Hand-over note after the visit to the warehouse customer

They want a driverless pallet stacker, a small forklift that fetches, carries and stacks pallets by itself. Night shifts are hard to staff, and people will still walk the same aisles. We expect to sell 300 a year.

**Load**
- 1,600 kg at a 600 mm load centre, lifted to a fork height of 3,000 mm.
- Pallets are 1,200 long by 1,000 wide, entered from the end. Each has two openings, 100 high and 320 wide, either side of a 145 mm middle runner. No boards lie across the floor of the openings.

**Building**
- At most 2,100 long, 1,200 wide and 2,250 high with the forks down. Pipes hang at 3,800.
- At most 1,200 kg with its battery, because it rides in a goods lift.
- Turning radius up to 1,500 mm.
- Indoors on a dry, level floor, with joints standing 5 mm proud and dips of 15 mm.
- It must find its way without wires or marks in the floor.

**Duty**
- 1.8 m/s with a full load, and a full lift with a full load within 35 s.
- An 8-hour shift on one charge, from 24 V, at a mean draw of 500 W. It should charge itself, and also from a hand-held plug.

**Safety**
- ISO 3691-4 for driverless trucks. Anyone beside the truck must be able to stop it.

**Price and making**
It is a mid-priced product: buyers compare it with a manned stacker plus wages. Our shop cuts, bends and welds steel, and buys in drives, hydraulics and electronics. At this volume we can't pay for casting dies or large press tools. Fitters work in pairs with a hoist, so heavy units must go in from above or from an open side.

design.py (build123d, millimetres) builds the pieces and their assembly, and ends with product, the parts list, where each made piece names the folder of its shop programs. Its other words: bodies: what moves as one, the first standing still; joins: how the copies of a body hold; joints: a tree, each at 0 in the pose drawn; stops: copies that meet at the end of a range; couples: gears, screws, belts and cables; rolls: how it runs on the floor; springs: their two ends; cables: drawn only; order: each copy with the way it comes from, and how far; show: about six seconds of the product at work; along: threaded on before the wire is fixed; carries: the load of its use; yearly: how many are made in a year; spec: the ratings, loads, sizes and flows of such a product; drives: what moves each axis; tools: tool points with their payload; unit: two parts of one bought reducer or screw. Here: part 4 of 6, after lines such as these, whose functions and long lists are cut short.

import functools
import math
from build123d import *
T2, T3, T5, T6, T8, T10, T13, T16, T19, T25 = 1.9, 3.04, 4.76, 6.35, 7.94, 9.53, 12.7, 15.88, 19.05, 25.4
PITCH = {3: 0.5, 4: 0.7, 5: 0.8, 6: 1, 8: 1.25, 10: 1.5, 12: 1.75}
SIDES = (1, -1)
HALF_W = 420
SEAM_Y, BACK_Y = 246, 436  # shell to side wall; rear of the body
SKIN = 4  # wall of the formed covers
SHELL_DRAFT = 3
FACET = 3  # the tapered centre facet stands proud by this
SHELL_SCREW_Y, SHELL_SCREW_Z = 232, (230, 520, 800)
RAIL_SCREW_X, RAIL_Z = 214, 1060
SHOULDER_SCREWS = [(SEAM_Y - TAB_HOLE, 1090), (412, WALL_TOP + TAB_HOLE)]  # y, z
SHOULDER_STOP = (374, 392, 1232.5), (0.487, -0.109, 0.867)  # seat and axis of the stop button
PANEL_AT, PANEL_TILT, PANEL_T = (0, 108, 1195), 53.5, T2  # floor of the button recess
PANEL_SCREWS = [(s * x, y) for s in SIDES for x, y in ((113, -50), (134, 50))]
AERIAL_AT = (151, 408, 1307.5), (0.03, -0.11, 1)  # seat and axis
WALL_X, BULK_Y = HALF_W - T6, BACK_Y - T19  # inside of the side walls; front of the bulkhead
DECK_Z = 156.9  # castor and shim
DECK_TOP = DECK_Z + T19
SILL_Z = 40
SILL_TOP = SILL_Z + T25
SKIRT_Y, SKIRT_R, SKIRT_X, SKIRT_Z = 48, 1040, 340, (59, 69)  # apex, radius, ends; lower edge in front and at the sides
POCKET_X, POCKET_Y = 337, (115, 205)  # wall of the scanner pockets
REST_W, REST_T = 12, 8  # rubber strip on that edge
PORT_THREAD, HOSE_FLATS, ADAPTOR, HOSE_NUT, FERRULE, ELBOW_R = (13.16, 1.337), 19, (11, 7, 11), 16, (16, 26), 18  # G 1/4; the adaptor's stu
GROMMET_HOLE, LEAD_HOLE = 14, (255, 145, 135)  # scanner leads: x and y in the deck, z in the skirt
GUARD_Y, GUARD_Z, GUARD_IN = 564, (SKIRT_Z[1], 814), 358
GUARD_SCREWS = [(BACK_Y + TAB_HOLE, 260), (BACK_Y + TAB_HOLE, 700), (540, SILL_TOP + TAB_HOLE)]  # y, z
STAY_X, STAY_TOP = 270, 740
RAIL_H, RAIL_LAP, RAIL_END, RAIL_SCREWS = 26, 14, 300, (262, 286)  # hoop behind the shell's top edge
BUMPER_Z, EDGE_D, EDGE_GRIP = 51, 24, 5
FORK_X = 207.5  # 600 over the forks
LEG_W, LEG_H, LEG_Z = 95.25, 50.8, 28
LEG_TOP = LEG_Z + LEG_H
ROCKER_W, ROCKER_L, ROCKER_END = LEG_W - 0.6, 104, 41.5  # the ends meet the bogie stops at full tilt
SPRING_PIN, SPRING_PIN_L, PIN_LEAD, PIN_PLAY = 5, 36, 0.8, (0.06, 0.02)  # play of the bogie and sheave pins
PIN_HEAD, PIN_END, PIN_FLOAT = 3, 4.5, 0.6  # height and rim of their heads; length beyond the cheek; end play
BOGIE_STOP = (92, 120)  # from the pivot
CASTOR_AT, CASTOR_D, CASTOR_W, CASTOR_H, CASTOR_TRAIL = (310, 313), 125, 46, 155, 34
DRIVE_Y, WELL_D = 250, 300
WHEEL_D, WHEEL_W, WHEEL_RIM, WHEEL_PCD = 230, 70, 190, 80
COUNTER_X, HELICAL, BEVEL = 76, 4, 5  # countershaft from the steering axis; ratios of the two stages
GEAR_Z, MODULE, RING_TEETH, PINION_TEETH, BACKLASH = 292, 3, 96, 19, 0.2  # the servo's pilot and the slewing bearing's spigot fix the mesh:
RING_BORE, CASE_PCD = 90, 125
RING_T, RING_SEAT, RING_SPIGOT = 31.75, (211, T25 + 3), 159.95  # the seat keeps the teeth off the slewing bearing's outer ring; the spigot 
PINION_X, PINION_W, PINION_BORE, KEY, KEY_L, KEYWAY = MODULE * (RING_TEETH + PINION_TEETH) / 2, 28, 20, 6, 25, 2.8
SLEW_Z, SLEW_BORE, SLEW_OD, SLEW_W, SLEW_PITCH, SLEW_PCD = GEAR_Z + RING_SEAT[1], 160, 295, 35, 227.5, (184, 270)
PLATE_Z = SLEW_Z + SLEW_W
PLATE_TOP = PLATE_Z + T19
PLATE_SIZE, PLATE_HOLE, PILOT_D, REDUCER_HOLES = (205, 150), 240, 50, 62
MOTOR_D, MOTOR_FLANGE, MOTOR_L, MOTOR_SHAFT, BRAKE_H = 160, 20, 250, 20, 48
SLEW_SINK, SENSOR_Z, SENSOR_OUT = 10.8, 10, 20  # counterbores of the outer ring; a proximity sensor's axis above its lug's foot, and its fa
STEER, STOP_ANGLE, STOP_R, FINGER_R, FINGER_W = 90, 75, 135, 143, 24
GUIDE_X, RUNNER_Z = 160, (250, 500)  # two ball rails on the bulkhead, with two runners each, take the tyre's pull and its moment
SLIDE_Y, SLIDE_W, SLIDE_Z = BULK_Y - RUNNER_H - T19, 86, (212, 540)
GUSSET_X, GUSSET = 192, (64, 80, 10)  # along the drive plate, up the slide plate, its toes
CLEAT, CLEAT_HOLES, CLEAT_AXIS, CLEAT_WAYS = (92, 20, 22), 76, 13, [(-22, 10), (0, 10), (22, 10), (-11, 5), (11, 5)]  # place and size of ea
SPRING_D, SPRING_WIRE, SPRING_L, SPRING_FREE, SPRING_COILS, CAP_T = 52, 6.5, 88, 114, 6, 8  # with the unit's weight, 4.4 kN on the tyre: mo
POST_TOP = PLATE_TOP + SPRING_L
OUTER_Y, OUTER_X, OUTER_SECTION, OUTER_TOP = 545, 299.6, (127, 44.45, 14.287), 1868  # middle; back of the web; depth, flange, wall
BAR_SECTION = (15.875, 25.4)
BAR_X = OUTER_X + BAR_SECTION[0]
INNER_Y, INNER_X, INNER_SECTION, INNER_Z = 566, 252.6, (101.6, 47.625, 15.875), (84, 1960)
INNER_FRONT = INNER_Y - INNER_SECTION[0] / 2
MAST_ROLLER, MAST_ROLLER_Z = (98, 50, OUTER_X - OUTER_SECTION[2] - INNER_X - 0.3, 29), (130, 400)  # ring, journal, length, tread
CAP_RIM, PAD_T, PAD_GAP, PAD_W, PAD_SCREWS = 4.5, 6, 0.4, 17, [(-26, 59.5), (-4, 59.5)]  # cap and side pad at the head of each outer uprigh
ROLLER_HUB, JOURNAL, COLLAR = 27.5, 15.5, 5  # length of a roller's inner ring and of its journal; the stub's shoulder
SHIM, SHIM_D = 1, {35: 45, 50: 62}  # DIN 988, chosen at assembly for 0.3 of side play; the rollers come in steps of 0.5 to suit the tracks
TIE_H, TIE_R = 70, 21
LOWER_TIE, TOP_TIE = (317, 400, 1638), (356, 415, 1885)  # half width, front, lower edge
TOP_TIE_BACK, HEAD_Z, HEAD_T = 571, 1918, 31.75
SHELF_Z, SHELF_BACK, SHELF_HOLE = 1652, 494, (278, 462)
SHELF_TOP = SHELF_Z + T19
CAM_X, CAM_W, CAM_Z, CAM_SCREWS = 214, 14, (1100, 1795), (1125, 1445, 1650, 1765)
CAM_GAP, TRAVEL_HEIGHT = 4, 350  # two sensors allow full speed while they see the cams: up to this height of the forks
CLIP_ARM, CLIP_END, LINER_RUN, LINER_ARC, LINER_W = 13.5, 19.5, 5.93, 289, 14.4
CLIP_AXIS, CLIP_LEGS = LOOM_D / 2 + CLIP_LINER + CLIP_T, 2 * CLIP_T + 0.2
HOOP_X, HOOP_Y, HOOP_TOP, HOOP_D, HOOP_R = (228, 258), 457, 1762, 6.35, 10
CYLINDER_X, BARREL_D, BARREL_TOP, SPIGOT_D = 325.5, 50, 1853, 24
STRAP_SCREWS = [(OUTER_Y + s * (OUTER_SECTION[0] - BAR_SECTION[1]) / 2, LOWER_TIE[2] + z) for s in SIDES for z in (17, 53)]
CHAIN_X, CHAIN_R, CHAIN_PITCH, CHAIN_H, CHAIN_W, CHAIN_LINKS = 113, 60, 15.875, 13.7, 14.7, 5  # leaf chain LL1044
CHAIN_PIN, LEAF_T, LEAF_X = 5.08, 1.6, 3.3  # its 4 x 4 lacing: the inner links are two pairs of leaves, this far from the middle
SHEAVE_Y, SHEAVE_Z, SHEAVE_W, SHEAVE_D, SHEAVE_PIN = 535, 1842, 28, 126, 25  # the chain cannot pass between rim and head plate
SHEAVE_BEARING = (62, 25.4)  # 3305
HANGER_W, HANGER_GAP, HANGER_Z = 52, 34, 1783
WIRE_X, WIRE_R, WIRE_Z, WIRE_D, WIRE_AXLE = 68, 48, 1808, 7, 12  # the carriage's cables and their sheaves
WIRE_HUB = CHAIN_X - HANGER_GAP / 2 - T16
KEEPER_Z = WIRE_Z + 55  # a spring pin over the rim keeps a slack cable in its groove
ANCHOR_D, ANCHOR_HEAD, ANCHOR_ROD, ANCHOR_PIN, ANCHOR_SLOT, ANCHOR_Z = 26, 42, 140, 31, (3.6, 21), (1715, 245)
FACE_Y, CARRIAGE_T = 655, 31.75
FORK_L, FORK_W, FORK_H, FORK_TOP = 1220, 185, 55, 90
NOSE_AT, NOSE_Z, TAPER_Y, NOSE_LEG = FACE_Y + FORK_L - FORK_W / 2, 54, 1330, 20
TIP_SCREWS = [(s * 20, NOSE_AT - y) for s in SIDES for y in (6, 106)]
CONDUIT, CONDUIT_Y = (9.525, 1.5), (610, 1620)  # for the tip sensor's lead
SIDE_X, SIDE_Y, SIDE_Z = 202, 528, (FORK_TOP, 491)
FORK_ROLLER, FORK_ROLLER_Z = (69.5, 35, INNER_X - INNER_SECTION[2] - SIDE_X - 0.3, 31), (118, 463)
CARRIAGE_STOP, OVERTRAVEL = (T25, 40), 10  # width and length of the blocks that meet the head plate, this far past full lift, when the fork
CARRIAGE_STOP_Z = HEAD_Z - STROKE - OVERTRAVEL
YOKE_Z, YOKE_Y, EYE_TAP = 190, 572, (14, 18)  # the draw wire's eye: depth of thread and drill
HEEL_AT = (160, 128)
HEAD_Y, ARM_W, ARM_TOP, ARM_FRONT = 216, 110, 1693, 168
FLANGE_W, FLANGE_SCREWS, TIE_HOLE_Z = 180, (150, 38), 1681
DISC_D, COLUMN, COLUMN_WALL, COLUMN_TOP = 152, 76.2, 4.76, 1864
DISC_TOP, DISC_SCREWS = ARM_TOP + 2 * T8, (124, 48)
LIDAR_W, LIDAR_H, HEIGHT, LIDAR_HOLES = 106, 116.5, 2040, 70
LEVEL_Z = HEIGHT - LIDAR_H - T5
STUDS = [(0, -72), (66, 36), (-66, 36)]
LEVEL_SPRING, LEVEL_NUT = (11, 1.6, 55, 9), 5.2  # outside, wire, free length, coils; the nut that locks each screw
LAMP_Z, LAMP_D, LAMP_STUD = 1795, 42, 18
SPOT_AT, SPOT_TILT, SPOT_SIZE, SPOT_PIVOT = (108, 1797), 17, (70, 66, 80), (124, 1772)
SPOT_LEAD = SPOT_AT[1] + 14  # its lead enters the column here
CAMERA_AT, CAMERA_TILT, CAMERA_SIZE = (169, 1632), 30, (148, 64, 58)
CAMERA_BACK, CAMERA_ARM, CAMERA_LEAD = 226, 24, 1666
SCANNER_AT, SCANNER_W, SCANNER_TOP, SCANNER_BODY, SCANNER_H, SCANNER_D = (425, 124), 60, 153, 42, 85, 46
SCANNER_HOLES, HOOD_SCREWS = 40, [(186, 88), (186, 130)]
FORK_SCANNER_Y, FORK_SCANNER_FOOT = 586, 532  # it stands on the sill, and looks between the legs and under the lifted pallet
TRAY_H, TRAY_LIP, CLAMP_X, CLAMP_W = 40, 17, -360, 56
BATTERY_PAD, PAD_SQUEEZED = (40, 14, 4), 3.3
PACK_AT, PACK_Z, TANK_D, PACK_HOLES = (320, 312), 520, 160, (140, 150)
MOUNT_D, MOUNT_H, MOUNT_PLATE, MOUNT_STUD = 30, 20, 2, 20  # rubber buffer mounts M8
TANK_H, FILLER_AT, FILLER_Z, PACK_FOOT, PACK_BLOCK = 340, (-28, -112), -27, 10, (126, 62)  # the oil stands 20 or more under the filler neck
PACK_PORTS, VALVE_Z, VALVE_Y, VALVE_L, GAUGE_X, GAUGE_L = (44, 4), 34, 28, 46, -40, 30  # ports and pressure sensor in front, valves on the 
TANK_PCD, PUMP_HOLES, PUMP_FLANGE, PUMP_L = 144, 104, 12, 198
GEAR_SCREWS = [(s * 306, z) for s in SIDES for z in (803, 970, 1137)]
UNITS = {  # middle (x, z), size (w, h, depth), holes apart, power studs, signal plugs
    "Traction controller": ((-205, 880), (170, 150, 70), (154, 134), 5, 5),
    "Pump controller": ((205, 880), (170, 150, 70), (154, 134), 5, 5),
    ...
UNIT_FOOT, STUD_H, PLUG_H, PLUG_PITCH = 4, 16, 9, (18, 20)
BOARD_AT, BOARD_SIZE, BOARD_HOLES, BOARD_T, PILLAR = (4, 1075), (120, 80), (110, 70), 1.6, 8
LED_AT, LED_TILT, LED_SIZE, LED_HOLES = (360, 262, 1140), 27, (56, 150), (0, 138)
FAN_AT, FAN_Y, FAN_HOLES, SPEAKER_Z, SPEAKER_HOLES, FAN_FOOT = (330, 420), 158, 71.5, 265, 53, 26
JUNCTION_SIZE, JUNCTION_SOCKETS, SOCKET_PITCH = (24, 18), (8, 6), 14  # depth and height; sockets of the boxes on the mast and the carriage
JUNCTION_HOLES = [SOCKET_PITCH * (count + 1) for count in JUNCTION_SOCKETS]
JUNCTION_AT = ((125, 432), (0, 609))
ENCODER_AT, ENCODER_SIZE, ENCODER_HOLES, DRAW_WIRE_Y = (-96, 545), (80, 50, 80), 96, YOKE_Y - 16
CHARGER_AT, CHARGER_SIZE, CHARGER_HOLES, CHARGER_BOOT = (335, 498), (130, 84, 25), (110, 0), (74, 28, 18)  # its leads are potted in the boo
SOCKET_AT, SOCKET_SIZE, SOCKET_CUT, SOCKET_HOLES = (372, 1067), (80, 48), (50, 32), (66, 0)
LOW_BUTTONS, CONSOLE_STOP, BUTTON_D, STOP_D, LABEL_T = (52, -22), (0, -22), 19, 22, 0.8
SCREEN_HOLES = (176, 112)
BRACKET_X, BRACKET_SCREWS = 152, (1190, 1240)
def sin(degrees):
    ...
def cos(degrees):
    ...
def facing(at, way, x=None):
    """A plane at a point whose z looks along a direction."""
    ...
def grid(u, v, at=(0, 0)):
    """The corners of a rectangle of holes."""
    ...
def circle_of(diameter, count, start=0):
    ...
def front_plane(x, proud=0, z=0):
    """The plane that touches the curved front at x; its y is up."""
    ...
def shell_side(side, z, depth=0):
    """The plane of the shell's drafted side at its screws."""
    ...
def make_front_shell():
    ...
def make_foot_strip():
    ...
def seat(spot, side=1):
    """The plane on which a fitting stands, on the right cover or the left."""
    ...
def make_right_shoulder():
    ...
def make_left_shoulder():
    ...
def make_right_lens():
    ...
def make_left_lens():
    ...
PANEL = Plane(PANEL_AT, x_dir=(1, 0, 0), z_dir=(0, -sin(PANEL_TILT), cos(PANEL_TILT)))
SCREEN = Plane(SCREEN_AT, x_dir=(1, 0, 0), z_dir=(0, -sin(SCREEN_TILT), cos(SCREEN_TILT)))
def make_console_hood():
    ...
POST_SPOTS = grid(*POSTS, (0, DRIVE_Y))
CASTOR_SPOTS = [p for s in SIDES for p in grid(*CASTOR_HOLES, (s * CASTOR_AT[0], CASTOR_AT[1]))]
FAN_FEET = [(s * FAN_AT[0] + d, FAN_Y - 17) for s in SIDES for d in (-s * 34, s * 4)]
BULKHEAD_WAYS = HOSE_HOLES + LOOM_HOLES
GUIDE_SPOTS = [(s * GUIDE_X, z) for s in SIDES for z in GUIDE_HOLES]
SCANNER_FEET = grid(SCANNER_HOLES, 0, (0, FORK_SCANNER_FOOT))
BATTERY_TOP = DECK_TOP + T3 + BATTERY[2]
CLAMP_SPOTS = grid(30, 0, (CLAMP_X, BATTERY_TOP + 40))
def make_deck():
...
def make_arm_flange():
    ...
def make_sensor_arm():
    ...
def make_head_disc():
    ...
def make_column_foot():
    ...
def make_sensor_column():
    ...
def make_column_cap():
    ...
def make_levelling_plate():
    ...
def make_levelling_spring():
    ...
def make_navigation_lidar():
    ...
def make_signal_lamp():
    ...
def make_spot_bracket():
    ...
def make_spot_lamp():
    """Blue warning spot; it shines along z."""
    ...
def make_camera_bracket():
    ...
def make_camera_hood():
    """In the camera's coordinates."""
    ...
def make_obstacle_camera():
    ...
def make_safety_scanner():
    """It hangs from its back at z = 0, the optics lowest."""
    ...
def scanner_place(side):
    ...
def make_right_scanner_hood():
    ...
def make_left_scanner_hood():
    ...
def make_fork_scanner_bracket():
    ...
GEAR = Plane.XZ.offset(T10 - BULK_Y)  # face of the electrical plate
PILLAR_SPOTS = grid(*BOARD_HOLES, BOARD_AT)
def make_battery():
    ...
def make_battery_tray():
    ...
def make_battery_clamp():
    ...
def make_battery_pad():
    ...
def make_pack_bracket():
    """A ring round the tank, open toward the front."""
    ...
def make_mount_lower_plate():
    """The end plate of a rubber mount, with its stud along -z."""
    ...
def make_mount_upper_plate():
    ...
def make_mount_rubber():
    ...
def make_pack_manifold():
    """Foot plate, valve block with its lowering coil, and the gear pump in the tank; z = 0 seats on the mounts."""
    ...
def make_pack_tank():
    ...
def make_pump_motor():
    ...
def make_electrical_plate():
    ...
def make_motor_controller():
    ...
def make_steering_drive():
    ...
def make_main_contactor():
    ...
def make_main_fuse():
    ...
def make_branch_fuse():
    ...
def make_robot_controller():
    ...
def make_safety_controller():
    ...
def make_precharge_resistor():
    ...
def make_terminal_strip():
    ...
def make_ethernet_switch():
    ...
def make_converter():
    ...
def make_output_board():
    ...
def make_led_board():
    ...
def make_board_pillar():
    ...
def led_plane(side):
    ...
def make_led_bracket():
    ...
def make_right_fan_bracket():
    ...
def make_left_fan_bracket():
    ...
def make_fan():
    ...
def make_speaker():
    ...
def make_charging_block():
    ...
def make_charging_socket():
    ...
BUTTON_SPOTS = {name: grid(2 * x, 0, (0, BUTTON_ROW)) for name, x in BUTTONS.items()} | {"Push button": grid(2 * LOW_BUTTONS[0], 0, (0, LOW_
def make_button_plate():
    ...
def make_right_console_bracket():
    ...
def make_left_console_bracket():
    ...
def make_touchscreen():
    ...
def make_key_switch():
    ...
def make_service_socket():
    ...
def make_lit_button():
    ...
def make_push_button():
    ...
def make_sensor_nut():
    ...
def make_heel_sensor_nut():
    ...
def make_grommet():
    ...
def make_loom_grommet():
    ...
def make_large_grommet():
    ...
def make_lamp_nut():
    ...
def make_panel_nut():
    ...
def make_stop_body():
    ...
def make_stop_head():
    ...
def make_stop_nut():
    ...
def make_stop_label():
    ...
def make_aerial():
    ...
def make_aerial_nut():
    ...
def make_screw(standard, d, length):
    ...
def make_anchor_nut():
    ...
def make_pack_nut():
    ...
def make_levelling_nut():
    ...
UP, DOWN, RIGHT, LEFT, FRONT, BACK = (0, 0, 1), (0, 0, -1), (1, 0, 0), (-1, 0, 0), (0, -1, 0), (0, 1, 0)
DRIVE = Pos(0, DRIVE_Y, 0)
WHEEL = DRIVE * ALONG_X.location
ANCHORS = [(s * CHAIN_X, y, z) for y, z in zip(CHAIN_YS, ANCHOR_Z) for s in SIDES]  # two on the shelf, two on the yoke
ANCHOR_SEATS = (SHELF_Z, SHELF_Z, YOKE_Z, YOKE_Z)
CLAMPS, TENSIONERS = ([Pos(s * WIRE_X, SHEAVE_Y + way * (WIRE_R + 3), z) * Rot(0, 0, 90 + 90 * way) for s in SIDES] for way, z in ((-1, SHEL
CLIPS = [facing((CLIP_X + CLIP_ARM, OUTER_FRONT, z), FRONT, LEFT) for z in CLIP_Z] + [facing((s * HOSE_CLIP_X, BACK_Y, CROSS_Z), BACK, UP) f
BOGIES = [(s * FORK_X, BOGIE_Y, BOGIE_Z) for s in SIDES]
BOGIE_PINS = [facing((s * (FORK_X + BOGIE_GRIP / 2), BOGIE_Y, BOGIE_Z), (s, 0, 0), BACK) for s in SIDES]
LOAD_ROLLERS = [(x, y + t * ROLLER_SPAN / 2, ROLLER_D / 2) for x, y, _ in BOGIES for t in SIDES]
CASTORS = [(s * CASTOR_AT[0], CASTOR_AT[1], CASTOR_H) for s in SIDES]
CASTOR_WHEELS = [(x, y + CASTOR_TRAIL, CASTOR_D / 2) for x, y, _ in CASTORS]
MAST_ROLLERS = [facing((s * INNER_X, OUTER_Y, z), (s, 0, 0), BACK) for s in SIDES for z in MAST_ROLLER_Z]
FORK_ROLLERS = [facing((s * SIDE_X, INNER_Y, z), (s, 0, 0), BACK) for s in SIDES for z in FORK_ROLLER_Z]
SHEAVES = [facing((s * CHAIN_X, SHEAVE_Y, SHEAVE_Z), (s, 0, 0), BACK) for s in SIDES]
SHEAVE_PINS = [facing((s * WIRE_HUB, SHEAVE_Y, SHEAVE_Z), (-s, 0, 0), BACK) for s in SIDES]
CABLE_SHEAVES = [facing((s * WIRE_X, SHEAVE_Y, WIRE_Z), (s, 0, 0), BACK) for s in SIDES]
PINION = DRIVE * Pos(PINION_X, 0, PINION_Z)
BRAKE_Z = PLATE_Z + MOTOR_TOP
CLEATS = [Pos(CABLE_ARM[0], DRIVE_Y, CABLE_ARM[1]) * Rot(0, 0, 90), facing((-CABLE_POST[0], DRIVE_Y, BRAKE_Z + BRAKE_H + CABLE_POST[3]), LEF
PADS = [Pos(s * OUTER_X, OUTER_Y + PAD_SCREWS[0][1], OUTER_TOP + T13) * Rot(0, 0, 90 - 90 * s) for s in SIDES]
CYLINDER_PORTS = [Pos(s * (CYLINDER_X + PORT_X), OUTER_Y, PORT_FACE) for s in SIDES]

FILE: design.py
PUMP_PORTS = [facing((PACK_AT[0] + x, PACK_AT[1] - PACK_BLOCK[0] / 2, PACK_Z + VALVE_Z), FRONT, RIGHT).location for x in PACK_PORTS]
CONDUIT_X, CONDUIT_Z = FORK_X - FORK_W / 2 + T19 + CONDUIT[0] / 2, FORK_TOP - T8 - CONDUIT[0] / 2
EYE = (ENCODER_AT[0], YOKE_Z + T19 / 2)
HOME_SENSOR = facing((-FINGER_R - 2.5, DRIVE_Y, PLATE_TOP + SENSOR_Z), RIGHT, BACK)
CAM_SENSORS = [facing((s * CAM_X, INNER_FRONT - T5 - T10 - CAM_GAP, SHELF_TOP + SENSOR_Z), BACK, LEFT) for s in SIDES]
PROXIMITY = [*CAM_SENSORS, HOME_SENSOR]
BUTTON_FACE = PANEL.offset(PANEL_T)
STOPS = [BUTTON_FACE.shift_origin(BUTTON_FACE.from_local_coords(CONSOLE_STOP)), *(seat(SHOULDER_STOP, s) for s in SIDES)]
STOP_WALLS = (PANEL_T, SKIN + 0.12, SKIN + 0.12)
FAN_FACE = Plane((0, FAN_Y, 0), x_dir=RIGHT, z_dir=BACK)
FANS = [FAN_FACE * Pos(s * FAN_AT[0], -FAN_AT[1]) for s in SIDES]
SPEAKER = FAN_FACE * Pos(FAN_AT[0], -SPEAKER_Z)
CHARGER = Pos(-HALF_W, *CHARGER_AT) * Rot(0, 0, 90)
SOCKET = Plane.YZ.offset(HALF_W) * Pos(*SOCKET_AT)
BOARD = GEAR * Pos(*BOARD_AT, PILLAR)
JUNCTIONS = [Pos(*JUNCTION_AT[0], SHELF_TOP), Pos(*JUNCTION_AT[1], YOKE_Z + T19)]
FORK_SCANNER = Pos(0, FORK_SCANNER_Y, SCANNER_TOP) * Rot(0, 0, 180)
SIGNAL_LAMPS = [facing((s * COLUMN / 2, HEAD_Y, LAMP_Z), (s, 0, 0), BACK) for s in SIDES]
MOUNTS = grid(*PACK_HOLES, PACK_AT)
HEEL_SENSORS = [facing((s * HEEL_AT[0], FACE_Y, HEEL_AT[1]), BACK, RIGHT) for s in SIDES]


def on(place, points, z=0):
    """Places at points of a plane, z above it."""
    return [place * Pos(*p, z) for p in points]


def under(place, points, z=0):
    """The same, upside down."""
    return [p * Rot(180, 0, 0) for p in on(place, points, z)]


def sideways(x, points, way=1):
    """Places on both sides of the truck at points (y, z), looking outward or inward."""
    return [facing((s * x, *p), (s * way, 0, 0), BACK).location for s in SIDES for p in points]


def front_at(y):
    """The plane (x, z) at y that looks toward the shell."""
    return Plane.XZ.offset(-y)


def tab_places():
    shell = [Plane(shell_side(s, z, SKIN + 0.05).origin, x_dir=(s * sin(SHELL_DRAFT), cos(SHELL_DRAFT), 0), z_dir=shell_side(s, z).z_dir) for s in SIDES for z in SHELL_SCREW_Z]
    shoulder = [facing((s * (HALF_W - SKIN), *p), (s, 0, 0), weld) for s in SIDES for p, weld in zip(SHOULDER_SCREWS, (BACK, DOWN))]
    guard = [facing((s * (HALF_W - T3), *p), (s, 0, 0), weld) for s in SIDES for p, weld in zip(GUARD_SCREWS, (FRONT, FRONT, DOWN))]
    return [p.location for p in shell + shoulder + guard]


CAP, BUTTON, FLANGED, SUNK = "ISO4762", "ISO7380", "ISO7380-2", "ISO10642"
PILLARS = on(GEAR, PILLAR_SPOTS) + [p for s in SIDES for p in on(led_plane(s), grid(*LED_HOLES), -PILLAR)]
SCREWS = {  # standard, thread, length, places
    "Bumper screw": (BUTTON, 8, 25, [p * Pos(0, 0, -T6) * Rot(180, 0, 0) for p in lug_places()]),
    "Castor screw": (CAP, 10, 25, under(Plane.XY, CASTOR_SPOTS, CASTOR_H - 5)),
    "Post screw": (CAP, 12, 40, under(Plane.XY, POST_SPOTS, DECK_Z)),
    "Spring cap screw": (CAP, 10, 25, on(Plane.XY, POST_SPOTS, POST_TOP + CAP_T)),
    "Runner screw": (CAP, 8, 30, on(front_at(SLIDE_Y), RUNNER_SPOTS)),
    "Guide rail screw": (CAP, 6, 30, under(front_at(BACK_Y), GUIDE_SPOTS)),
    "Outer ring screw": (CAP, 10, 40, under(DRIVE, circle_of(SLEW_PCD[1], 12), SLEW_Z + SLEW_SINK)),
    "Steering stop screw": (CAP, 10, 16, on(DRIVE, STOP_SPOTS, PLATE_TOP)),
    "Ring gear screw": (CAP, 10, 50, under(DRIVE, INNER_RING_SPOTS, GEAR_Z)),
    "Gearbox screw": (CAP, 10, 45, on(DRIVE, circle_of(CASE_PCD, 6, 30), GEAR_Z + RING_T)),
    "Motor screw": (CAP, 10, 40, on(DRIVE, MOTOR_SPOTS[:2] + MOTOR_SPOTS[4:], PLATE_Z + MOTOR_FLANGE)),
    "Finger screw": (CAP, 10, 50, on(DRIVE, MOTOR_SPOTS[2:4], PLATE_Z + MOTOR_FLANGE + T13)),
    "Brake screw": (CAP, 6, 60, on(DRIVE, BRAKE_SPOTS[:1], BRAKE_Z + BRAKE_H)),
    "Cable post screw": (CAP, 6, 65, on(DRIVE, BRAKE_SPOTS[1:], BRAKE_Z + BRAKE_H + T5)),
    "Cable arm screw": (CAP, 5, 12, on(GEAR, ARM_FEET, T5)),
    "Cleat screw": (CAP, 5, 30, [p for cleat in CLEATS for p in on(cleat, grid(CLEAT_HOLES, 0), CLEAT[2])]),
    "Motor encoder screw": (CAP, 3, 10, on(DRIVE, ENCODER_SPOTS, BRAKE_Z + BRAKE_H + 3)),
    "Wheel screw": (CAP, 12, 25, under(WHEEL, circle_of(WHEEL_PCD, 5), 10)),
    "Servo screw": (CAP, 6, 25, on(DRIVE, grid(REDUCER_HOLES, REDUCER_HOLES, (PINION_X, 0)), PLATE_TOP + 10)),
    "Pinion screw": (CAP, 6, 16, under(PINION, [(0, 0)], -T3)),
    "Rod screw": (CAP, 12, 50, on(Plane.XY, grid(2 * CYLINDER_X, 0, (0, OUTER_Y)), HEAD_Z + HEAD_T)),
    "Strap screw": (CAP, 8, 16, sideways(BAR_X + T3, STRAP_SCREWS)),
    "Clip screw": (BUTTON, 5, 8, [clip * Pos(CLIP_ARM, 0, CLIP_LEGS) for clip in CLIPS]),
    "Pad screw": (CAP, 5, 16, [pad * Pos(x, 0, PAD_T) for pad in PADS for x, _ in PAD_SCREWS]),
    "Strip screw": (SUNK, 5, 12, on(front_at(INNER_FRONT - T5 + 0.1), [(s * CAM_X, z) for s in SIDES for z in CAM_SCREWS[:2]])),
    "Cam screw": (SUNK, 5, 20, on(front_at(INNER_FRONT - T5 - T10 + 0.1), [(s * CAM_X, z) for s in SIDES for z in CAM_SCREWS[2:]])),
    "Tip sensor screw": (SUNK, 4, 14, [p for s in SIDES for p in on(Pos(s * FORK_X, 0, 0), TIP_SCREWS, FORK_TOP - 0.12)]),
    "Junction screw": (CAP, 4, 20, [p for box, holes in zip(JUNCTIONS, JUNCTION_HOLES) for p in on(box, grid(holes, 0), JUNCTION_SIZE[1] - 6)]),
    "Encoder screw": (CAP, 5, 20, on(Plane.XY, grid(ENCODER_HOLES, 0, ENCODER_AT), SILL_TOP + UNIT_FOOT)),
    "Scanner screw": (SUNK, 3, 10, [p for place in (*map(scanner_place, SIDES), FORK_SCANNER) for p in on(place, grid(SCANNER_HOLES, 0), T3 - 0.04)]),
    "Scanner hood screw": (CAP, 6, 10, sideways(POCKET_X + T3, HOOD_SCREWS)),
    "Scanner bracket screw": (CAP, 6, 16, on(Plane.XY, SCANNER_FEET, SILL_TOP + T3)),
    "Arm screw": (CAP, 8, 20, on(front_at(FLANGE_Y), grid(*FLANGE_SCREWS, (0, LOWER_TIE[2] + TIE_H / 2)))),
    "Column screw": (CAP, 6, 16, under(Pos(0, HEAD_Y, 0), grid(*DISC_SCREWS), ARM_TOP)),
    "Levelling screw": (CAP, 6, 65, on(Pos(0, HEAD_Y, 0), STUDS, LEVEL_Z + T5)),
    "Lidar screw": (CAP, 5, 12, under(Pos(0, HEAD_Y, 0), grid(LIDAR_HOLES, LIDAR_HOLES), LEVEL_Z)),
    "Spot bracket screw": (CAP, 5, 8, on(front_at(HEAD_Y - COLUMN / 2 - T3), SPOT_SCREWS)),
    "Spot pivot screw": (CAP, 6, 12, sideways(SPOT_SIZE[0] / 2 + T3, [SPOT_PIVOT])),
    "Camera screw": (CAP, 5, 12, sideways(CAMERA_SIZE[0] / 2 + T2 + T3, [CAMERA_AT])),
    "Battery clamp screw": (CAP, 8, 20, on(front_at(BULK_Y - T5), CLAMP_SPOTS)),
    "Tank screw": (CAP, 5, 20, on(Pos(*PACK_AT), circle_of(TANK_PCD, 4), PACK_Z + PACK_FOOT)),
    "Pump motor screw": (CAP, 6, 25, on(Pos(*PACK_AT), grid(PUMP_HOLES, PUMP_HOLES), PACK_Z + PACK_BLOCK[1] + PUMP_FLANGE)),
    "Plate screw": (CAP, 8, 25, on(GEAR, GEAR_SCREWS)),
    "Unit screw": (CAP, 5, 12, on(GEAR, [p for at, _, holes, *_ in UNITS.values() for p in grid(*holes, at)], UNIT_FOOT)),
    "Board screw": (CAP, 3, 6, [p * Pos(0, 0, PILLAR + BOARD_T) for p in PILLARS]),
    "Fan screw": (CAP, 4, 30, [p for fan in FANS for p in on(fan, grid(FAN_HOLES, FAN_HOLES), 25)]),
    "Speaker screw": (CAP, 4, 8, on(SPEAKER, grid(SPEAKER_HOLES, SPEAKER_HOLES), 3)),
    "Fan bracket screw": (CAP, 6, 16, on(Plane.XY, FAN_FEET, DECK_TOP + T5)),
    "Charging block screw": (CAP, 6, 16, on(CHARGER * Rot(-90, 0, 0), grid(*CHARGER_HOLES), 10)),
    "Socket screw": (BUTTON, 4, 10, on(SOCKET, grid(*SOCKET_HOLES), 3)),
    "Rail screw": (CAP, 5, 20, sideways(WALL_X - T8 - T6, [(y, RAIL_Z) for y in RAIL_SCREWS], -1)),
    "Console bracket screw": (CAP, 6, 16, on(front_at(BULK_Y - T5), [(s * (BRACKET_X - 22), z) for s in SIDES for z in BRACKET_SCREWS])),
    "Screen screw": (CAP, 3, 8, under(SCREEN, grid(*SCREEN_HOLES), -SKIN)),
    "Panel screw": (BUTTON, 4, 12, on(BUTTON_FACE, PANEL_SCREWS)),
    "Guard screw": (BUTTON, 5, 10, sideways(HALF_W, GUARD_SCREWS)),
    "Shoulder screw": (BUTTON, 5, 10, sideways(HALF_W, SHOULDER_SCREWS)),
    "Shell screw": (FLANGED, 5, 10, [p.location for s in SIDES for p in (*(shell_side(s, z) for z in SHELL_SCREW_Z), front_plane(s * RAIL_SCREW_X, FACET, RAIL_Z))]),
}


def at(places, piece):
    """Copies of a piece at points, planes or locations."""
    return [(Pos(*p) if isinstance(p, tuple) else p.location if isinstance(p, Plane) else p) * piece for p in places]


def screws(name):
    return at(SCREWS[name][3], make_screw(*SCREWS[name][:3]))


def across(points):
    """Places whose z lies across the truck."""
    return [facing(p, RIGHT, BACK) for p in points]


def pairs(points, apart):
    """Two places beside each point, across the truck."""
    return [(x + t * apart / 2, y, z) for x, y, z in points for t in SIDES]


if __name__ == "__main__":
    FORKS = [(s * FORK_X, 0, 0) for s in SIDES]
    HANGERS = pairs([(s * CHAIN_X, SHEAVE_Y, SHEAVE_Z) for s in SIDES], HANGER_GAP + T16)
    assembly = Compound(children=[
        Pos(0, 0, DECK_Z) * make_deck(),  # Deck-1
        Pos(0, BACK_Y, 0) * make_bulkhead(),  # Bulkhead-1
        Pos(0, 0, SKIRT_Z[0]) * make_front_skirt(),  # Front skirt-1
        Pos(0, 0, SKIRT_Z[1]) * make_right_skirt(),  # Right skirt-1
        Pos(0, 0, SKIRT_Z[1]) * make_left_skirt(),  # Left skirt-1
        Pos(WALL_X, 0, 0) * make_right_wall(),  # Right wall-1
        Pos(-HALF_W, 0, 0) * make_left_wall(),  # Left wall-1
        *at(tab_places(), make_cover_tab()),  # Cover tab
        *at(lug_places(), make_bumper_lug()),  # Bumper lug
        *at([Pos(0, 0, SILL_Z + T25 / 2) * Rot(0, a, 0) for a in (0, 180)], make_outer_sill()),  # Outer sill
        Pos(0, 0, SILL_Z) * make_middle_sill(),  # Middle sill-1
        *at([(s * STAY_X, 0, 0) for s in SIDES], make_mast_stay()),  # Mast stay
        *at([(s * FORK_X, BACK_Y, LEG_Z + LEG_H / 2) for s in SIDES], make_leg()),  # Leg
        *at(pairs(BOGIES, LEG_W + T13), make_leg_cheek()),  # Leg cheek
        *at([(x, y + t * sum(BOGIE_STOP) / 2, LEG_TOP) for x, y, _ in BOGIES for t in SIDES], make_bogie_stop()),  # Bogie stop
        *at([Pos(s * OUTER_X, OUTER_Y, SILL_TOP) * Rot(0, 0, 90 - 90 * s) for s in SIDES], make_outer_upright()),  # Outer upright
        *at([(s * (OUTER_X + BAR_SECTION[0] / 2), y, SILL_TOP) for s in SIDES for y, _ in STRAP_SCREWS[::2]], make_flange_bar()),  # Flange bar
        *at([Pos(s * OUTER_X, OUTER_Y, OUTER_TOP) * Rot(0, 0, 90 - 90 * s) for s in SIDES], make_upright_cap()),  # Upright cap
        *at(PADS, make_wear_pad()),  # Wear pad
        Pos(0, 0, LOWER_TIE[2]) * make_lower_tie(),  # Lower tie-1
        Pos(0, 0, SHELF_Z) * make_anchor_shelf(),  # Anchor shelf-1
        *at([(s * sum(HOOP_X) / 2, HOOP_Y, SHELF_TOP) for s in SIDES], make_cable_hoop()),  # Cable hoop
        *at([p * Rot(-90, 0, 0) * Pos(0, SENSOR_OUT, -SENSOR_Z) for p in PROXIMITY], make_sensor_lug()),  # Sensor lug
        Pos(0, 0, DECK_TOP) * make_battery_tray(),  # Battery tray-1
        Pos(*PACK_AT, PACK_Z - MOUNT_H) * make_pack_bracket(),  # Pack bracket-1
        *at([led_plane(s).offset(-PILLAR - T5 / 2) for s in SIDES], make_led_bracket()),  # LED bracket

        *at(pairs(BOGIES, ROCKER_W - T10), make_rocker()),  # Rocker
        *at(across(LOAD_ROLLERS), make_roller_axle()),  # Roller axle
        *at(across(LOAD_ROLLERS), make_load_roller_bearings()),  # Load roller bearings
        *at(across(LOAD_ROLLERS), make_load_roller()),  # Load roller
        *at(BOGIE_PINS, make_bogie_pin()),  # Bogie pin
        *at([p.offset(-BOGIE_GRIP - PIN_FLOAT) for p in BOGIE_PINS], make_bogie_circlip()),  # Bogie circlip
        *at(CASTORS, make_castor_shim()),  # Castor shim
        *at(CASTORS, make_castor_plate()),  # Castor plate
        *at(CASTORS, make_castor_fork()),  # Castor fork
        *at(across(CASTOR_WHEELS), make_castor_wheel()),  # Castor wheel
        Pos(0, 0, BUMPER_Z) * make_bumper_plate(),  # Bumper plate-1
        Pos(0, 0, BUMPER_Z) * make_safety_edge(),  # Safety edge-1

        *at(on(Plane.XY, POST_SPOTS, DECK_TOP), make_guide_post()),  # Guide post
        *at(on(front_at(BULK_Y), grid(2 * GUIDE_X, 0)), make_guide_rail()),  # Guide rail
        *at(on(front_at(BULK_Y), [(s * GUIDE_X, z) for s in SIDES for z in RUNNER_Z]), make_guide_runner()),  # Guide runner
        *at([(s * GUIDE_X, SLIDE_Y, 0) for s in SIDES], make_slide_plate()),  # Slide plate
        *at([(s * GUSSET_X, SLIDE_Y, PLATE_TOP) for s in SIDES], make_slide_gusset()),  # Slide gusset
        *at(on(Plane.XY, POST_SPOTS, PLATE_TOP), make_drive_spring()),  # Drive spring
        *at(on(Plane.XY, POST_SPOTS, POST_TOP), make_spring_cap()),  # Spring cap
        DRIVE * Pos(0, 0, PLATE_Z) * make_drive_plate(),  # Drive plate-1
        DRIVE * Pos(0, 0, SLEW_Z) * make_slewing_outer_ring(),  # Slewing outer ring-1
        DRIVE * Pos(0, 0, SLEW_Z) * make_slewing_inner_ring(),  # Slewing inner ring-1
        DRIVE * Pos(0, 0, GEAR_Z) * make_ring_gear(),  # Ring gear-1
        DRIVE * make_gearbox_case(),  # Gearbox case-1
        DRIVE * make_gearbox_input(),  # Gearbox input-1
        DRIVE * Pos(COUNTER_X, 0, 0) * make_gearbox_countershaft(),  # Gearbox countershaft-1
        WHEEL * make_gearbox_output(),  # Gearbox output-1
        WHEEL * make_wheel_centre(),  # Wheel centre-1
        WHEEL * make_drive_tyre(),  # Drive tyre-1
        DRIVE * Pos(0, 0, PLATE_Z) * make_motor_stator(),  # Traction motor-1
        DRIVE * Pos(0, 0, PLATE_Z) * make_motor_rotor(),  # Traction rotor-1
        DRIVE * Pos(0, 0, BRAKE_Z) * make_motor_brake(),  # Traction brake-1
        DRIVE * Pos(0, 0, BRAKE_Z + BRAKE_H) * make_motor_encoder(),  # Traction encoder-1
        DRIVE * Pos(0, 0, BRAKE_Z + BRAKE_H) * make_cable_post(),  # Cable post-1
        make_cable_arm(),  # Cable arm-1
        *at(CLEATS, make_cable_cleat()),  # Cable cleat
        DRIVE * Pos(0, 0, PLATE_Z + MOTOR_FLANGE) * make_steering_finger(),  # Steering finger-1
        DRIVE * Pos(PINION_X, 0, PLATE_TOP) * make_steering_servo(),  # Steering servo-1
        PINION * make_steering_shaft(),  # Steering shaft-1
        PINION * make_steering_pinion(),  # Steering pinion-1
        PINION * make_pinion_key(),  # Pinion key-1
        PINION * make_pinion_washer(),  # Pinion washer-1
        *at(PROXIMITY, make_proximity_sensor()),  # Proximity sensor
        *at([p.offset(-SENSOR_OUT - T5 / 2) for p in PROXIMITY], make_sensor_nut()),  # Sensor nut

        Pos(INNER_X, INNER_Y, INNER_Z[0]) * make_right_inner_upright(),  # Right inner upright-1
        Pos(-INNER_X, INNER_Y, INNER_Z[0]) * make_left_inner_upright(),  # Left inner upright-1
        Pos(0, 0, TOP_TIE[2]) * make_top_tie(),  # Top tie-1
        Pos(0, 0, HEAD_Z) * make_head_plate(),  # Head plate-1
        Pos(0, INNER_FRONT, 0) * make_foot_tie(),  # Foot tie-1
        *at(HANGERS, make_sheave_hanger()),  # Sheave hanger
        *at(MAST_ROLLERS, make_mast_roller_stub()),  # Mast roller stub
        *at([p.offset(MAST_ROLLER[2] - ROLLER_HUB - SHIM) for p in MAST_ROLLERS], make_mast_roller_shim()),  # Mast roller shim
        *at(MAST_ROLLERS, make_mast_roller_hub()),  # Mast roller hub
        *at(MAST_ROLLERS, make_mast_roller()),  # Mast roller
        *at([(s * CAM_X, INNER_FRONT, 0) for s in SIDES], make_cam_strip()),  # Cam strip
        *at([(s * CAM_X, INNER_FRONT - T5, 0) for s in SIDES], make_speed_cam()),  # Speed cam
        *at([Pos(s * CYLINDER_X, OUTER_Y, 0) * Rot(0, 0, 90 - 90 * s) for s in SIDES], make_cylinder_barrel()),  # Cylinder barrel
        *at([(s * CYLINDER_X, OUTER_Y, 0) for s in SIDES], make_cylinder_rod()),  # Cylinder rod
        *at([Pos(s * CYLINDER_X, OUTER_Y, LOWER_TIE[2]) * Rot(0, 0, 90 - 90 * s) for s in SIDES], make_cylinder_strap()),  # Cylinder strap
        *at(CYLINDER_PORTS + PUMP_PORTS, make_hose_adaptor()),  # Hose adaptor
        *at(CYLINDER_PORTS, make_hose_end()),  # Hose end
        *at(PUMP_PORTS, make_hose_elbow()),  # Hose elbow
        *at(SHEAVE_PINS, make_sheave_pin()),  # Sheave pin
        *at([p.offset(-SHEAVE_GRIP - PIN_FLOAT) for p in SHEAVE_PINS], make_sheave_circlip()),  # Sheave circlip
        *at(sideways(WIRE_HUB + T16 - 1 - SPRING_PIN_L / 2, [(SHEAVE_Y, KEEPER_Z)]), make_spring_pin()),  # Spring pin
        *at([p * Rot(a, 0, 0) * Pos(0, 0, SHEAVE_BEARING[1] / 2) for p in SHEAVES for a in (0, 180)], make_sheave_spacer()),  # Sheave spacer
        *at(SHEAVES, make_sheave_bearing_inner()),  # Sheave bearing inner ring
        *at(SHEAVES, make_sheave_bearing_outer()),  # Sheave bearing outer ring
        *at(SHEAVES, make_chain_sheave()),  # Chain sheave
        *at(CABLE_SHEAVES, make_cable_sheave()),  # Cable sheave
        *at(sideways(WIRE_HUB, [(SHEAVE_Y, WIRE_Z)], -1), make_cable_sheave_screw()),  # Cable sheave screw
        *at(ANCHORS, make_chain_anchor()),  # Chain anchor
        *at(across([(x, y, z + ANCHOR_PIN) for x, y, z in ANCHORS]), make_anchor_pin()),  # Anchor pin
        *at([facing((x - ANCHOR_D / 2 - 1.6, y, z + ANCHOR_PIN + CHAIN_PIN / 2 + 0.1), UP, BACK) for x, y, z in ANCHORS], make_split_pin()),  # Split pin
        *at([(x, y, z + ANCHOR_PIN) for x, y, z in ANCHORS], make_chain_end()),  # Chain end
        *at([(x, y, z + T19) for (x, y, _), z in zip(ANCHORS, ANCHOR_SEATS)], make_anchor_nut()),  # Anchor lock nut
        *at([Pos(x, y, z) * Rot(180, 0, 0) for (x, y, _), z in zip(ANCHORS, ANCHOR_SEATS)], make_anchor_nut()),  # Anchor nut
        *at(CLAMPS, make_cable_clamp()),  # Cable clamp
        *at(TENSIONERS, make_tensioner_barrel()),  # Tensioner barrel
        *at(TENSIONERS, make_tensioner_plunger()),  # Tensioner plunger
        *at(CLIPS, make_loom_clip_band()),  # Loom clip
        *at(CLIPS, make_loom_clip_liner()),  # Loom clip liner
        JUNCTIONS[0] * make_mast_junction_box(),  # Mast junction box-1
        JUNCTIONS[1] * make_carriage_junction_box(),  # Carriage junction box-1
        Pos(*ENCODER_AT, SILL_TOP) * make_height_encoder(),  # Height encoder-1
        front_at(YOKE_Y) * Pos(*EYE) * Rot(0, 0, 90) * make_wire_eye(),  # Wire eye-1

        Pos(0, FACE_Y, 0) * make_carriage_plate(),  # Carriage plate-1
        *at([(s * (SIDE_X - T19 / 2), 0, 0) for s in SIDES], make_carriage_side()),  # Carriage side
        *at([(s * (SIDE_X - T19 - CARRIAGE_STOP[0] / 2), SIDE_Y + CARRIAGE_STOP[1] / 2, CARRIAGE_STOP_Z) for s in SIDES], make_carriage_stop()),  # Carriage stop
        Pos(0, 0, YOKE_Z) * make_chain_yoke(),  # Chain yoke-1
        *at(FORK_ROLLERS, make_carriage_roller_stub()),  # Carriage roller stub
        *at([p.offset(FORK_ROLLER[2] - ROLLER_HUB - SHIM) for p in FORK_ROLLERS], make_carriage_roller_shim()),  # Carriage roller shim
        *at(FORK_ROLLERS, make_carriage_roller_hub()),  # Carriage roller hub
        *at(FORK_ROLLERS, make_carriage_roller()),  # Carriage roller
        *at([(x, 0, FORK_TOP) for x, _, _ in FORKS], make_fork_top()),  # Fork top
        *at(pairs(FORKS, FORK_W - T19), make_fork_side()),  # Fork side
        *at([(x, NOSE_AT, NOSE_Z) for x, _, _ in FORKS], make_fork_nose()),  # Fork nose
        *at([facing((s * CONDUIT_X, CONDUIT_Y[0], CONDUIT_Z), BACK) for s in SIDES], make_fork_conduit()),  # Fork conduit
        *at([(x, 0, FORK_TOP - T8) for x, _, _ in FORKS], make_tip_sensor()),  # Tip sensor
        *at(HEEL_SENSORS, make_heel_sensor()),  # Heel sensor
        *at([p.offset(-CARRIAGE_T) for p in HEEL_SENSORS], make_heel_sensor_nut()),  # Heel sensor nut
        make_fork_scanner_bracket(),  # Fork scanner bracket-1
        *at([*map(scanner_place, SIDES), FORK_SCANNER], make_safety_scanner()),  # Safety scanner
        make_right_scanner_hood(),  # Right scanner hood-1
        make_left_scanner_hood(),  # Left scanner hood-1
        *at([*sideways(POCKET_X + T3, [LEAD_HOLE[1:]]), facing((0, CAMERA_BACK, CAMERA_LEAD), BACK), facing((0, HEAD_Y - COLUMN / 2, SPOT_LEAD), FRONT)], make_grommet()),  # Grommet
        *at([(*SHELF_HOLE, SHELF_TOP), front_at(LOWER_TIE[1]) * Pos(0, TIE_HOLE_Z)], make_loom_grommet()),  # Loom grommet
        *at([*on(front_at(BULK_Y), BULKHEAD_WAYS), *((s * LEAD_HOLE[0], LEAD_HOLE[1], DECK_TOP) for s in SIDES)], make_large_grommet()),  # Large grommet

        Pos(0, LOWER_TIE[1], LOWER_TIE[2] + TIE_H / 2) * make_arm_flange(),  # Arm flange-1
        make_sensor_arm(),  # Sensor arm-1
        make_camera_bracket(),  # Camera bracket-1
        Pos(0, HEAD_Y, ARM_TOP) * make_head_disc(),  # Head disc-1
        Pos(0, HEAD_Y, ARM_TOP + T8) * make_column_foot(),  # Column foot-1
        Pos(0, HEAD_Y, DISC_TOP) * make_sensor_column(),  # Sensor column-1
        Pos(0, HEAD_Y, COLUMN_TOP) * make_column_cap(),  # Column cap-1
        *at(on(Pos(0, HEAD_Y, 0), STUDS, COLUMN_TOP + T6), make_levelling_spring()),  # Levelling spring
        *at(on(Pos(0, HEAD_Y, 0), STUDS, LEVEL_Z - LEVEL_NUT), make_levelling_nut()),  # Levelling nut
        Pos(0, HEAD_Y, LEVEL_Z) * make_levelling_plate(),  # Levelling plate-1
        Pos(0, HEAD_Y, LEVEL_Z + T5) * make_navigation_lidar(),  # Navigation lidar-1
        *at([p.offset(-COLUMN_WALL) for p in SIGNAL_LAMPS], make_lamp_nut()),  # Lamp nut
        *at(SIGNAL_LAMPS, make_signal_lamp()),  # Signal lamp
        make_spot_bracket(),  # Spot bracket-1
        SPOT.location * make_spot_lamp(),  # Spot lamp-1
        CAMERA.location * make_camera_hood(),  # Camera hood-1
        CAMERA.location * make_obstacle_camera(),  # Obstacle camera-1

        Pos(0, 0, DECK_TOP + T3) * make_battery(),  # Battery-1
        Pos(CLAMP_X, 0, BATTERY_TOP + PAD_SQUEEZED) * make_battery_clamp(),  # Battery clamp-1
        Pos(CLAMP_X, BULK_Y - 45, BATTERY_TOP + PAD_SQUEEZED) * make_battery_pad(),  # Battery pad-1
        *at(on(Plane.XY, MOUNTS, PACK_Z - MOUNT_H), make_mount_lower_plate()),  # Pack mount lower plate
        *at(on(Plane.XY, MOUNTS, PACK_Z - MOUNT_H), make_mount_rubber()),  # Pack mount rubber
        *at(on(Plane.XY, MOUNTS, PACK_Z - MOUNT_H), make_mount_upper_plate()),  # Pack mount upper plate
        *at(on(Plane.XY, MOUNTS, PACK_Z + PACK_FOOT), make_pack_nut()),  # Pack nut
        Pos(*PACK_AT, PACK_Z) * make_pack_manifold(),  # Pump manifold-1
        Pos(*PACK_AT, PACK_Z) * make_pack_tank(),  # Oil tank-1
        Pos(*PACK_AT, PACK_Z + PACK_BLOCK[1]) * make_pump_motor(),  # Pump motor-1
        Pos(0, BULK_Y, 0) * make_electrical_plate(),  # Electrical plate-1
        *at(on(GEAR, [UNITS[name][0] for name in ("Traction controller", "Pump controller")]), make_motor_controller()),  # Motor controller
        GEAR * Pos(*UNITS["Steering drive"][0]) * make_steering_drive(),  # Steering drive-1
        *at(on(GEAR, [UNITS[name][0] for name in ("Main contactor", "Second contactor")]), make_main_contactor()),  # Main contactor
        GEAR * Pos(*UNITS["Precharge resistor"][0]) * make_precharge_resistor(),  # Precharge resistor-1
        GEAR * Pos(*UNITS["Main fuse"][0]) * make_main_fuse(),  # Main fuse-1
        GEAR * Pos(*UNITS["Steering fuse"][0]) * make_branch_fuse(),  # Steering fuse-1
        GEAR * Pos(*UNITS["Control fuse"][0]) * make_branch_fuse(),  # Control fuse-1
        GEAR * Pos(*UNITS["Robot controller"][0]) * make_robot_controller(),  # Robot controller-1
        GEAR * Pos(*UNITS["Safety controller"][0]) * make_safety_controller(),  # Safety controller-1
        GEAR * Pos(*UNITS["Terminal strip"][0]) * make_terminal_strip(),  # Terminal strip-1
        GEAR * Pos(*UNITS["Ethernet switch"][0]) * make_ethernet_switch(),  # Ethernet switch-1
        GEAR * Pos(*UNITS["Converter"][0]) * make_converter(),  # Converter-1
        *at(PILLARS, make_board_pillar()),  # Board pillar
        BOARD * make_output_board(),  # Output board-1
        *at(map(led_plane, SIDES), make_led_board()),  # LED board
        make_right_fan_bracket(),  # Right fan bracket-1
        make_left_fan_bracket(),  # Left fan bracket-1
        *at(FANS, make_fan()),  # Fan
        SPEAKER * make_speaker(),  # Speaker-1
        CHARGER * make_charging_block(),  # Charging block-1
        SOCKET * make_charging_socket(),  # Charging socket-1

        make_right_guard(),  # Right guard-1
        make_left_guard(),  # Left guard-1
        *at([Pos(0, 0, GUARD_Z[1] - T3 / 2) * Rot(0, a, 0) for a in (0, 180)], make_guard_cap()),  # Guard cap
        Pos(0, 0, RAIL_Z) * make_cover_rail(),  # Cover rail-1
        *at([(s * (WALL_X - T8 / 2), 0, RAIL_Z) for s in SIDES], make_rail_spacer()),  # Rail spacer
        Pos(0, BULK_Y + REST_W / 2 + 1, 0) * make_cover_rest(),  # Cover rest-1
        make_front_shell(),  # Front shell-1
        make_foot_strip(),  # Foot strip-1
        make_right_shoulder(),  # Right shoulder-1
        make_left_shoulder(),  # Left shoulder-1
        make_right_lens(),  # Right lens-1
        make_left_lens(),  # Left lens-1
        make_right_console_bracket(),  # Right console bracket-1
        make_left_console_bracket(),  # Left console bracket-1
        make_console_hood(),  # Console hood-1
        PANEL.location * make_button_plate(),  # Button plate-1
        SCREEN.location * make_touchscreen(),  # Touchscreen-1
        *at(on(BUTTON_FACE, BUTTON_SPOTS["Key switch"]), make_key_switch()),  # Key switch
        *at(on(BUTTON_FACE, BUTTON_SPOTS["Service socket"]), make_service_socket()),  # Service socket
        *at(on(BUTTON_FACE, BUTTON_SPOTS["Lit button"]), make_lit_button()),  # Lit button
        *at(on(BUTTON_FACE, BUTTON_SPOTS["Push button"]), make_push_button()),  # Push button
        *at(on(PANEL, sum(BUTTON_SPOTS.values(), [])), make_panel_nut()),  # Panel nut
        *at(STOPS, make_stop_label()),  # Stop label
        *at([p.offset(LABEL_T) for p in STOPS], make_stop_body()),  # Stop button
        *at([p.offset(LABEL_T) for p in STOPS], make_stop_head()),  # Stop mushroom
        *at([p.offset(-wall) for p, wall in zip(STOPS, STOP_WALLS)], make_stop_nut()),  # Stop nut
        *at([seat(AERIAL_AT, s) for s in SIDES], make_aerial()),  # Aerial
        *at([seat(AERIAL_AT, s).offset(-SKIN - 0.15) for s in SIDES], make_aerial_nut()),  # Aerial nut

        *screws("Bumper screw"),  # Bumper screw
        *screws("Castor screw"),  # Castor screw
        *screws("Post screw"),  # Post screw
        *screws("Spring cap screw"),  # Spring cap screw
        *screws("Runner screw"),  # Runner screw
        *screws("Guide rail screw"),  # Guide rail screw
        *screws("Outer ring screw"),  # Outer ring screw
        *screws("Steering stop screw"),  # Steering stop screw
        *screws("Ring gear screw"),  # Ring gear screw
        *screws("Gearbox screw"),  # Gearbox screw
        *screws("Motor screw"),  # Motor screw
        *screws("Finger screw"),  # Finger screw
        *screws("Brake screw"),  # Brake screw
        *screws("Cable post screw"),  # Cable post screw
        *screws("Cable arm screw"),  # Cable arm screw
        *screws("Cleat screw"),  # Cleat screw
        *screws("Motor encoder screw"),  # Motor encoder screw
        *screws("Wheel screw"),  # Wheel screw
        *screws("Servo screw"),  # Servo screw
        *screws("Pinion screw"),  # Pinion screw
        *screws("Rod screw"),  # Rod screw
        *screws("Strap screw"),  # Strap screw
        *screws("Clip screw"),  # Clip screw
        *screws("Pad screw"),  # Pad screw
        *screws("Strip screw"),  # Strip screw
        *screws("Cam screw"),  # Cam screw
        *screws("Tip sensor screw"),  # Tip sensor screw
        *screws("Junction screw"),  # Junction screw
        *screws("Encoder screw"),  # Encoder screw
        *screws("Scanner screw"),  # Scanner screw
        *screws("Scanner hood screw"),  # Scanner hood screw
        *screws("Scanner bracket screw"),  # Scanner bracket screw
        *screws("Arm screw"),  # Arm screw
        *screws("Column screw"),  # Column screw
        *screws("Levelling screw"),  # Levelling screw
        *screws("Lidar screw"),  # Lidar screw
        *screws("Spot bracket screw"),  # Spot bracket screw
        *screws("Spot pivot screw"),  # Spot pivot screw
        *screws("Camera screw"),  # Camera screw
        *screws("Battery clamp screw"),  # Battery clamp screw
        *screws("Tank screw"),  # Tank screw
        *screws("Pump motor screw"),  # Pump motor screw
        *screws("Plate screw"),  # Plate screw
        *screws("Unit screw"),  # Unit screw
        *screws("Board screw"),  # Board screw
        *screws("Fan screw"),  # Fan screw
        *screws("Speaker screw"),  # Speaker screw
        *screws("Fan bracket screw"),  # Fan bracket screw
        *screws("Charging block screw"),  # Charging block screw
        *screws("Socket screw"),  # Socket screw
        *screws("Rail screw"),  # Rail screw
        *screws("Console bracket screw"),  # Console bracket screw
        *screws("Screen screw"),  # Screen screw
        *screws("Panel screw"),  # Panel screw
        *screws("Guard screw"),  # Guard screw
        *screws("Shoulder screw"),  # Shoulder screw
        *screws("Shell screw"),  # Shell screw
    ])


# ---------------------------------------------------------------- pieces
def made(material, finish, *names):
    return {name: {"folder": name.lower().replace(" ", "_"), "material": material, "finish": finish} for name in names}


def bought(name, finish, material, grams, threads=()):
    return {"bought": name, "finish": finish, "material": material, "grams": grams} | ({"threads": list(threads)} if threads else {})


def thread(d, start, end, male=False, pitch=None):
    return {"male": male, "d": d, "pitch": pitch or PITCH[d], "from": list(start), "to": list(end)}


def tapped(d, points, top, depth):
    return [thread(d, (*p, top), (*p, top - depth)) for p in points]


def stud(d, top, low, pitch=None):
    return [thread(d, (0, 0, top), (0, 0, low), True, pitch)]


def port(start, way, length, male=False):
    """A G 1/4 thread."""
    return [thread(PORT_THREAD[0], start, Vector(start) + Vector(way) * length, male, PORT_THREAD[1])]


def side_holes(d, half, y, z):
    return [thread(d, (s * half, y, z), (s * (half - 10), y, z)) for s in SIDES]


BLACK, SILVER, PLASTIC = "#1e1e1e paint", "#8e9297 paint", "black plastic"
GEARBOX = "drive wheel gearbox, helical and spiral bevel 20:1, 1200 kg wheel load, taper roller bearings, oil seal"
MOTOR = "AC induction traction motor 24 V 2.2 kW 3300 rpm 6.4 N m, thermistor"
SERVO = "servo gear motor 24 V 400 W 3000 rpm, planetary gearbox 40:1, absolute encoder"
SLEWING = "four-point slewing bearing 160 x 295 x 35, sealed, centring spigot 240"
DRIVE_WHEEL = "drive wheel 230 x 70, polyurethane on cast iron"
LOAD_ROLLER = "load roller 80 x 70, polyurethane on steel, two ball bearings 6204-2RS, 800 kg"
CASTOR = "heavy swivel castor, top plate 135 x 110, 125 x 46 polyurethane, 500 kg"
CYLINDER = "single-acting hydraulic lift cylinder 40/35 x 1455, 200 bar, nitrided rod, burst valve, G 1/4"
GUIDE = "profile rail and ball carriages 25, flanged, tapped from below, 380 long, 26.5 kN, sealed and greased"
TENSIONER = "spring cable tensioner M16 x 1.5, 40 travel, 30 to 60 N, with clamp for 7 mm"
MOUNT = "rubber buffer mount 30 x 20 M8, two studs 20 mm"
MAST_BEARING, FORK_BEARING = (f"combined mast roller bearing {ring} mm, bore {journal}, tread {tread}" for ring, journal, _, tread in (MAST_ROLLER, FORK_ROLLER))
CLIP = "P-clip 12 mm, band 12 wide, rubber-lined steel, M5"
FLEXIBLE = {"flexible": True}
STOP = "emergency stop button 22 mm, twist release, 2 NC"
SPOT_HOLE = SPOT.to_local_coords(Vector(0, *SPOT_PIVOT))
PANEL_THREAD = stud(BUTTON_D, 0, -16, 1)
SWIVEL = port((0, 0, HOSE_NUT_Z[0]), UP, NIPPLE_TOP - HOSE_NUT_Z[0])
ON_SILVER = ("Shell screw", "Shoulder screw")
ON_PLASTICS = (*ON_SILVER, "Panel screw", "Screen screw", "Board screw", "Fan screw", "Unit screw", "Pad screw", "Cleat screw")  # liquid thread lock would crack them
PIECES = {
    **made("mild steel S235", BLACK, "Deck", "Bulkhead", "Front skirt", "Right skirt", "Left skirt", "Right wall", "Left wall", "Cover tab", "Bumper lug", "Cable hoop", "Sensor lug",
           "Battery tray", "Pack bracket", "LED bracket", "Bumper plate", "Cam strip", "Speed cam", "Cylinder strap", "Fork scanner bracket", "Cable post", "Cable arm", "Fork conduit",
           "Arm flange", "Sensor arm", "Camera bracket", "Head disc", "Column foot", "Sensor column", "Column cap", "Levelling plate", "Spot bracket", "Camera hood", "Battery clamp",
           "Right fan bracket", "Left fan bracket", "Right guard", "Left guard", "Guard cap", "Cover rail", "Right console bracket", "Left console bracket"),
    **made("structural steel S355", BLACK, "Outer sill", "Middle sill", "Mast stay", "Leg", "Leg cheek", "Bogie stop", "Outer upright", "Flange bar", "Anchor shelf", "Rocker",
           "Drive plate", "Slide plate", "Slide gusset", "Upright cap", "Right inner upright", "Left inner upright", "Head plate", "Foot tie", "Sheave hanger", "Lower tie", "Top tie", "Right scanner hood", "Left scanner hood",
           "Mast roller stub", "Carriage roller stub", "Carriage plate", "Carriage side", "Chain yoke", "Fork top", "Fork side", "Fork nose"),
    **made("mild steel S235", "zinc steel", "Castor shim", "Steering finger", "Rail spacer", "Spring cap", "Sheave spacer", "Pinion washer"),
    **made("steel C45", "blackened steel", "Guide post", "Ring gear", "Chain sheave", "Roller axle"),
    **made("alloy steel 42CrMo4", "blackened steel", "Steering pinion", "Bogie pin", "Sheave pin", "Chain anchor"),
    **made("spring steel", "blackened steel", "Drive spring", "Levelling spring"),
    **made("acetal (POM)", PLASTIC, "Cable sheave", "Wear pad"),
    **made("rubber NBR", "black rubber", "Battery pad"),
    **made("aluminium 6061-T6", "aluminium", "Electrical plate"),
    **made("aluminium 5052-H32", "#141414 paint", "Button plate"),
    **made("ABS", SILVER, "Front shell", "Right shoulder", "Left shoulder"),
    **made("ABS", "#303030 paint", "Console hood"),
    **made("acrylic", "#080808 plastic", "Foot strip"),
    **made("PC", "#46bdf2 plastic", "Right lens", "Left lens"),
    **made("FR4", "green", "Output board", "LED board"),
    **made("structural steel S355", BLACK, "Carriage stop"),
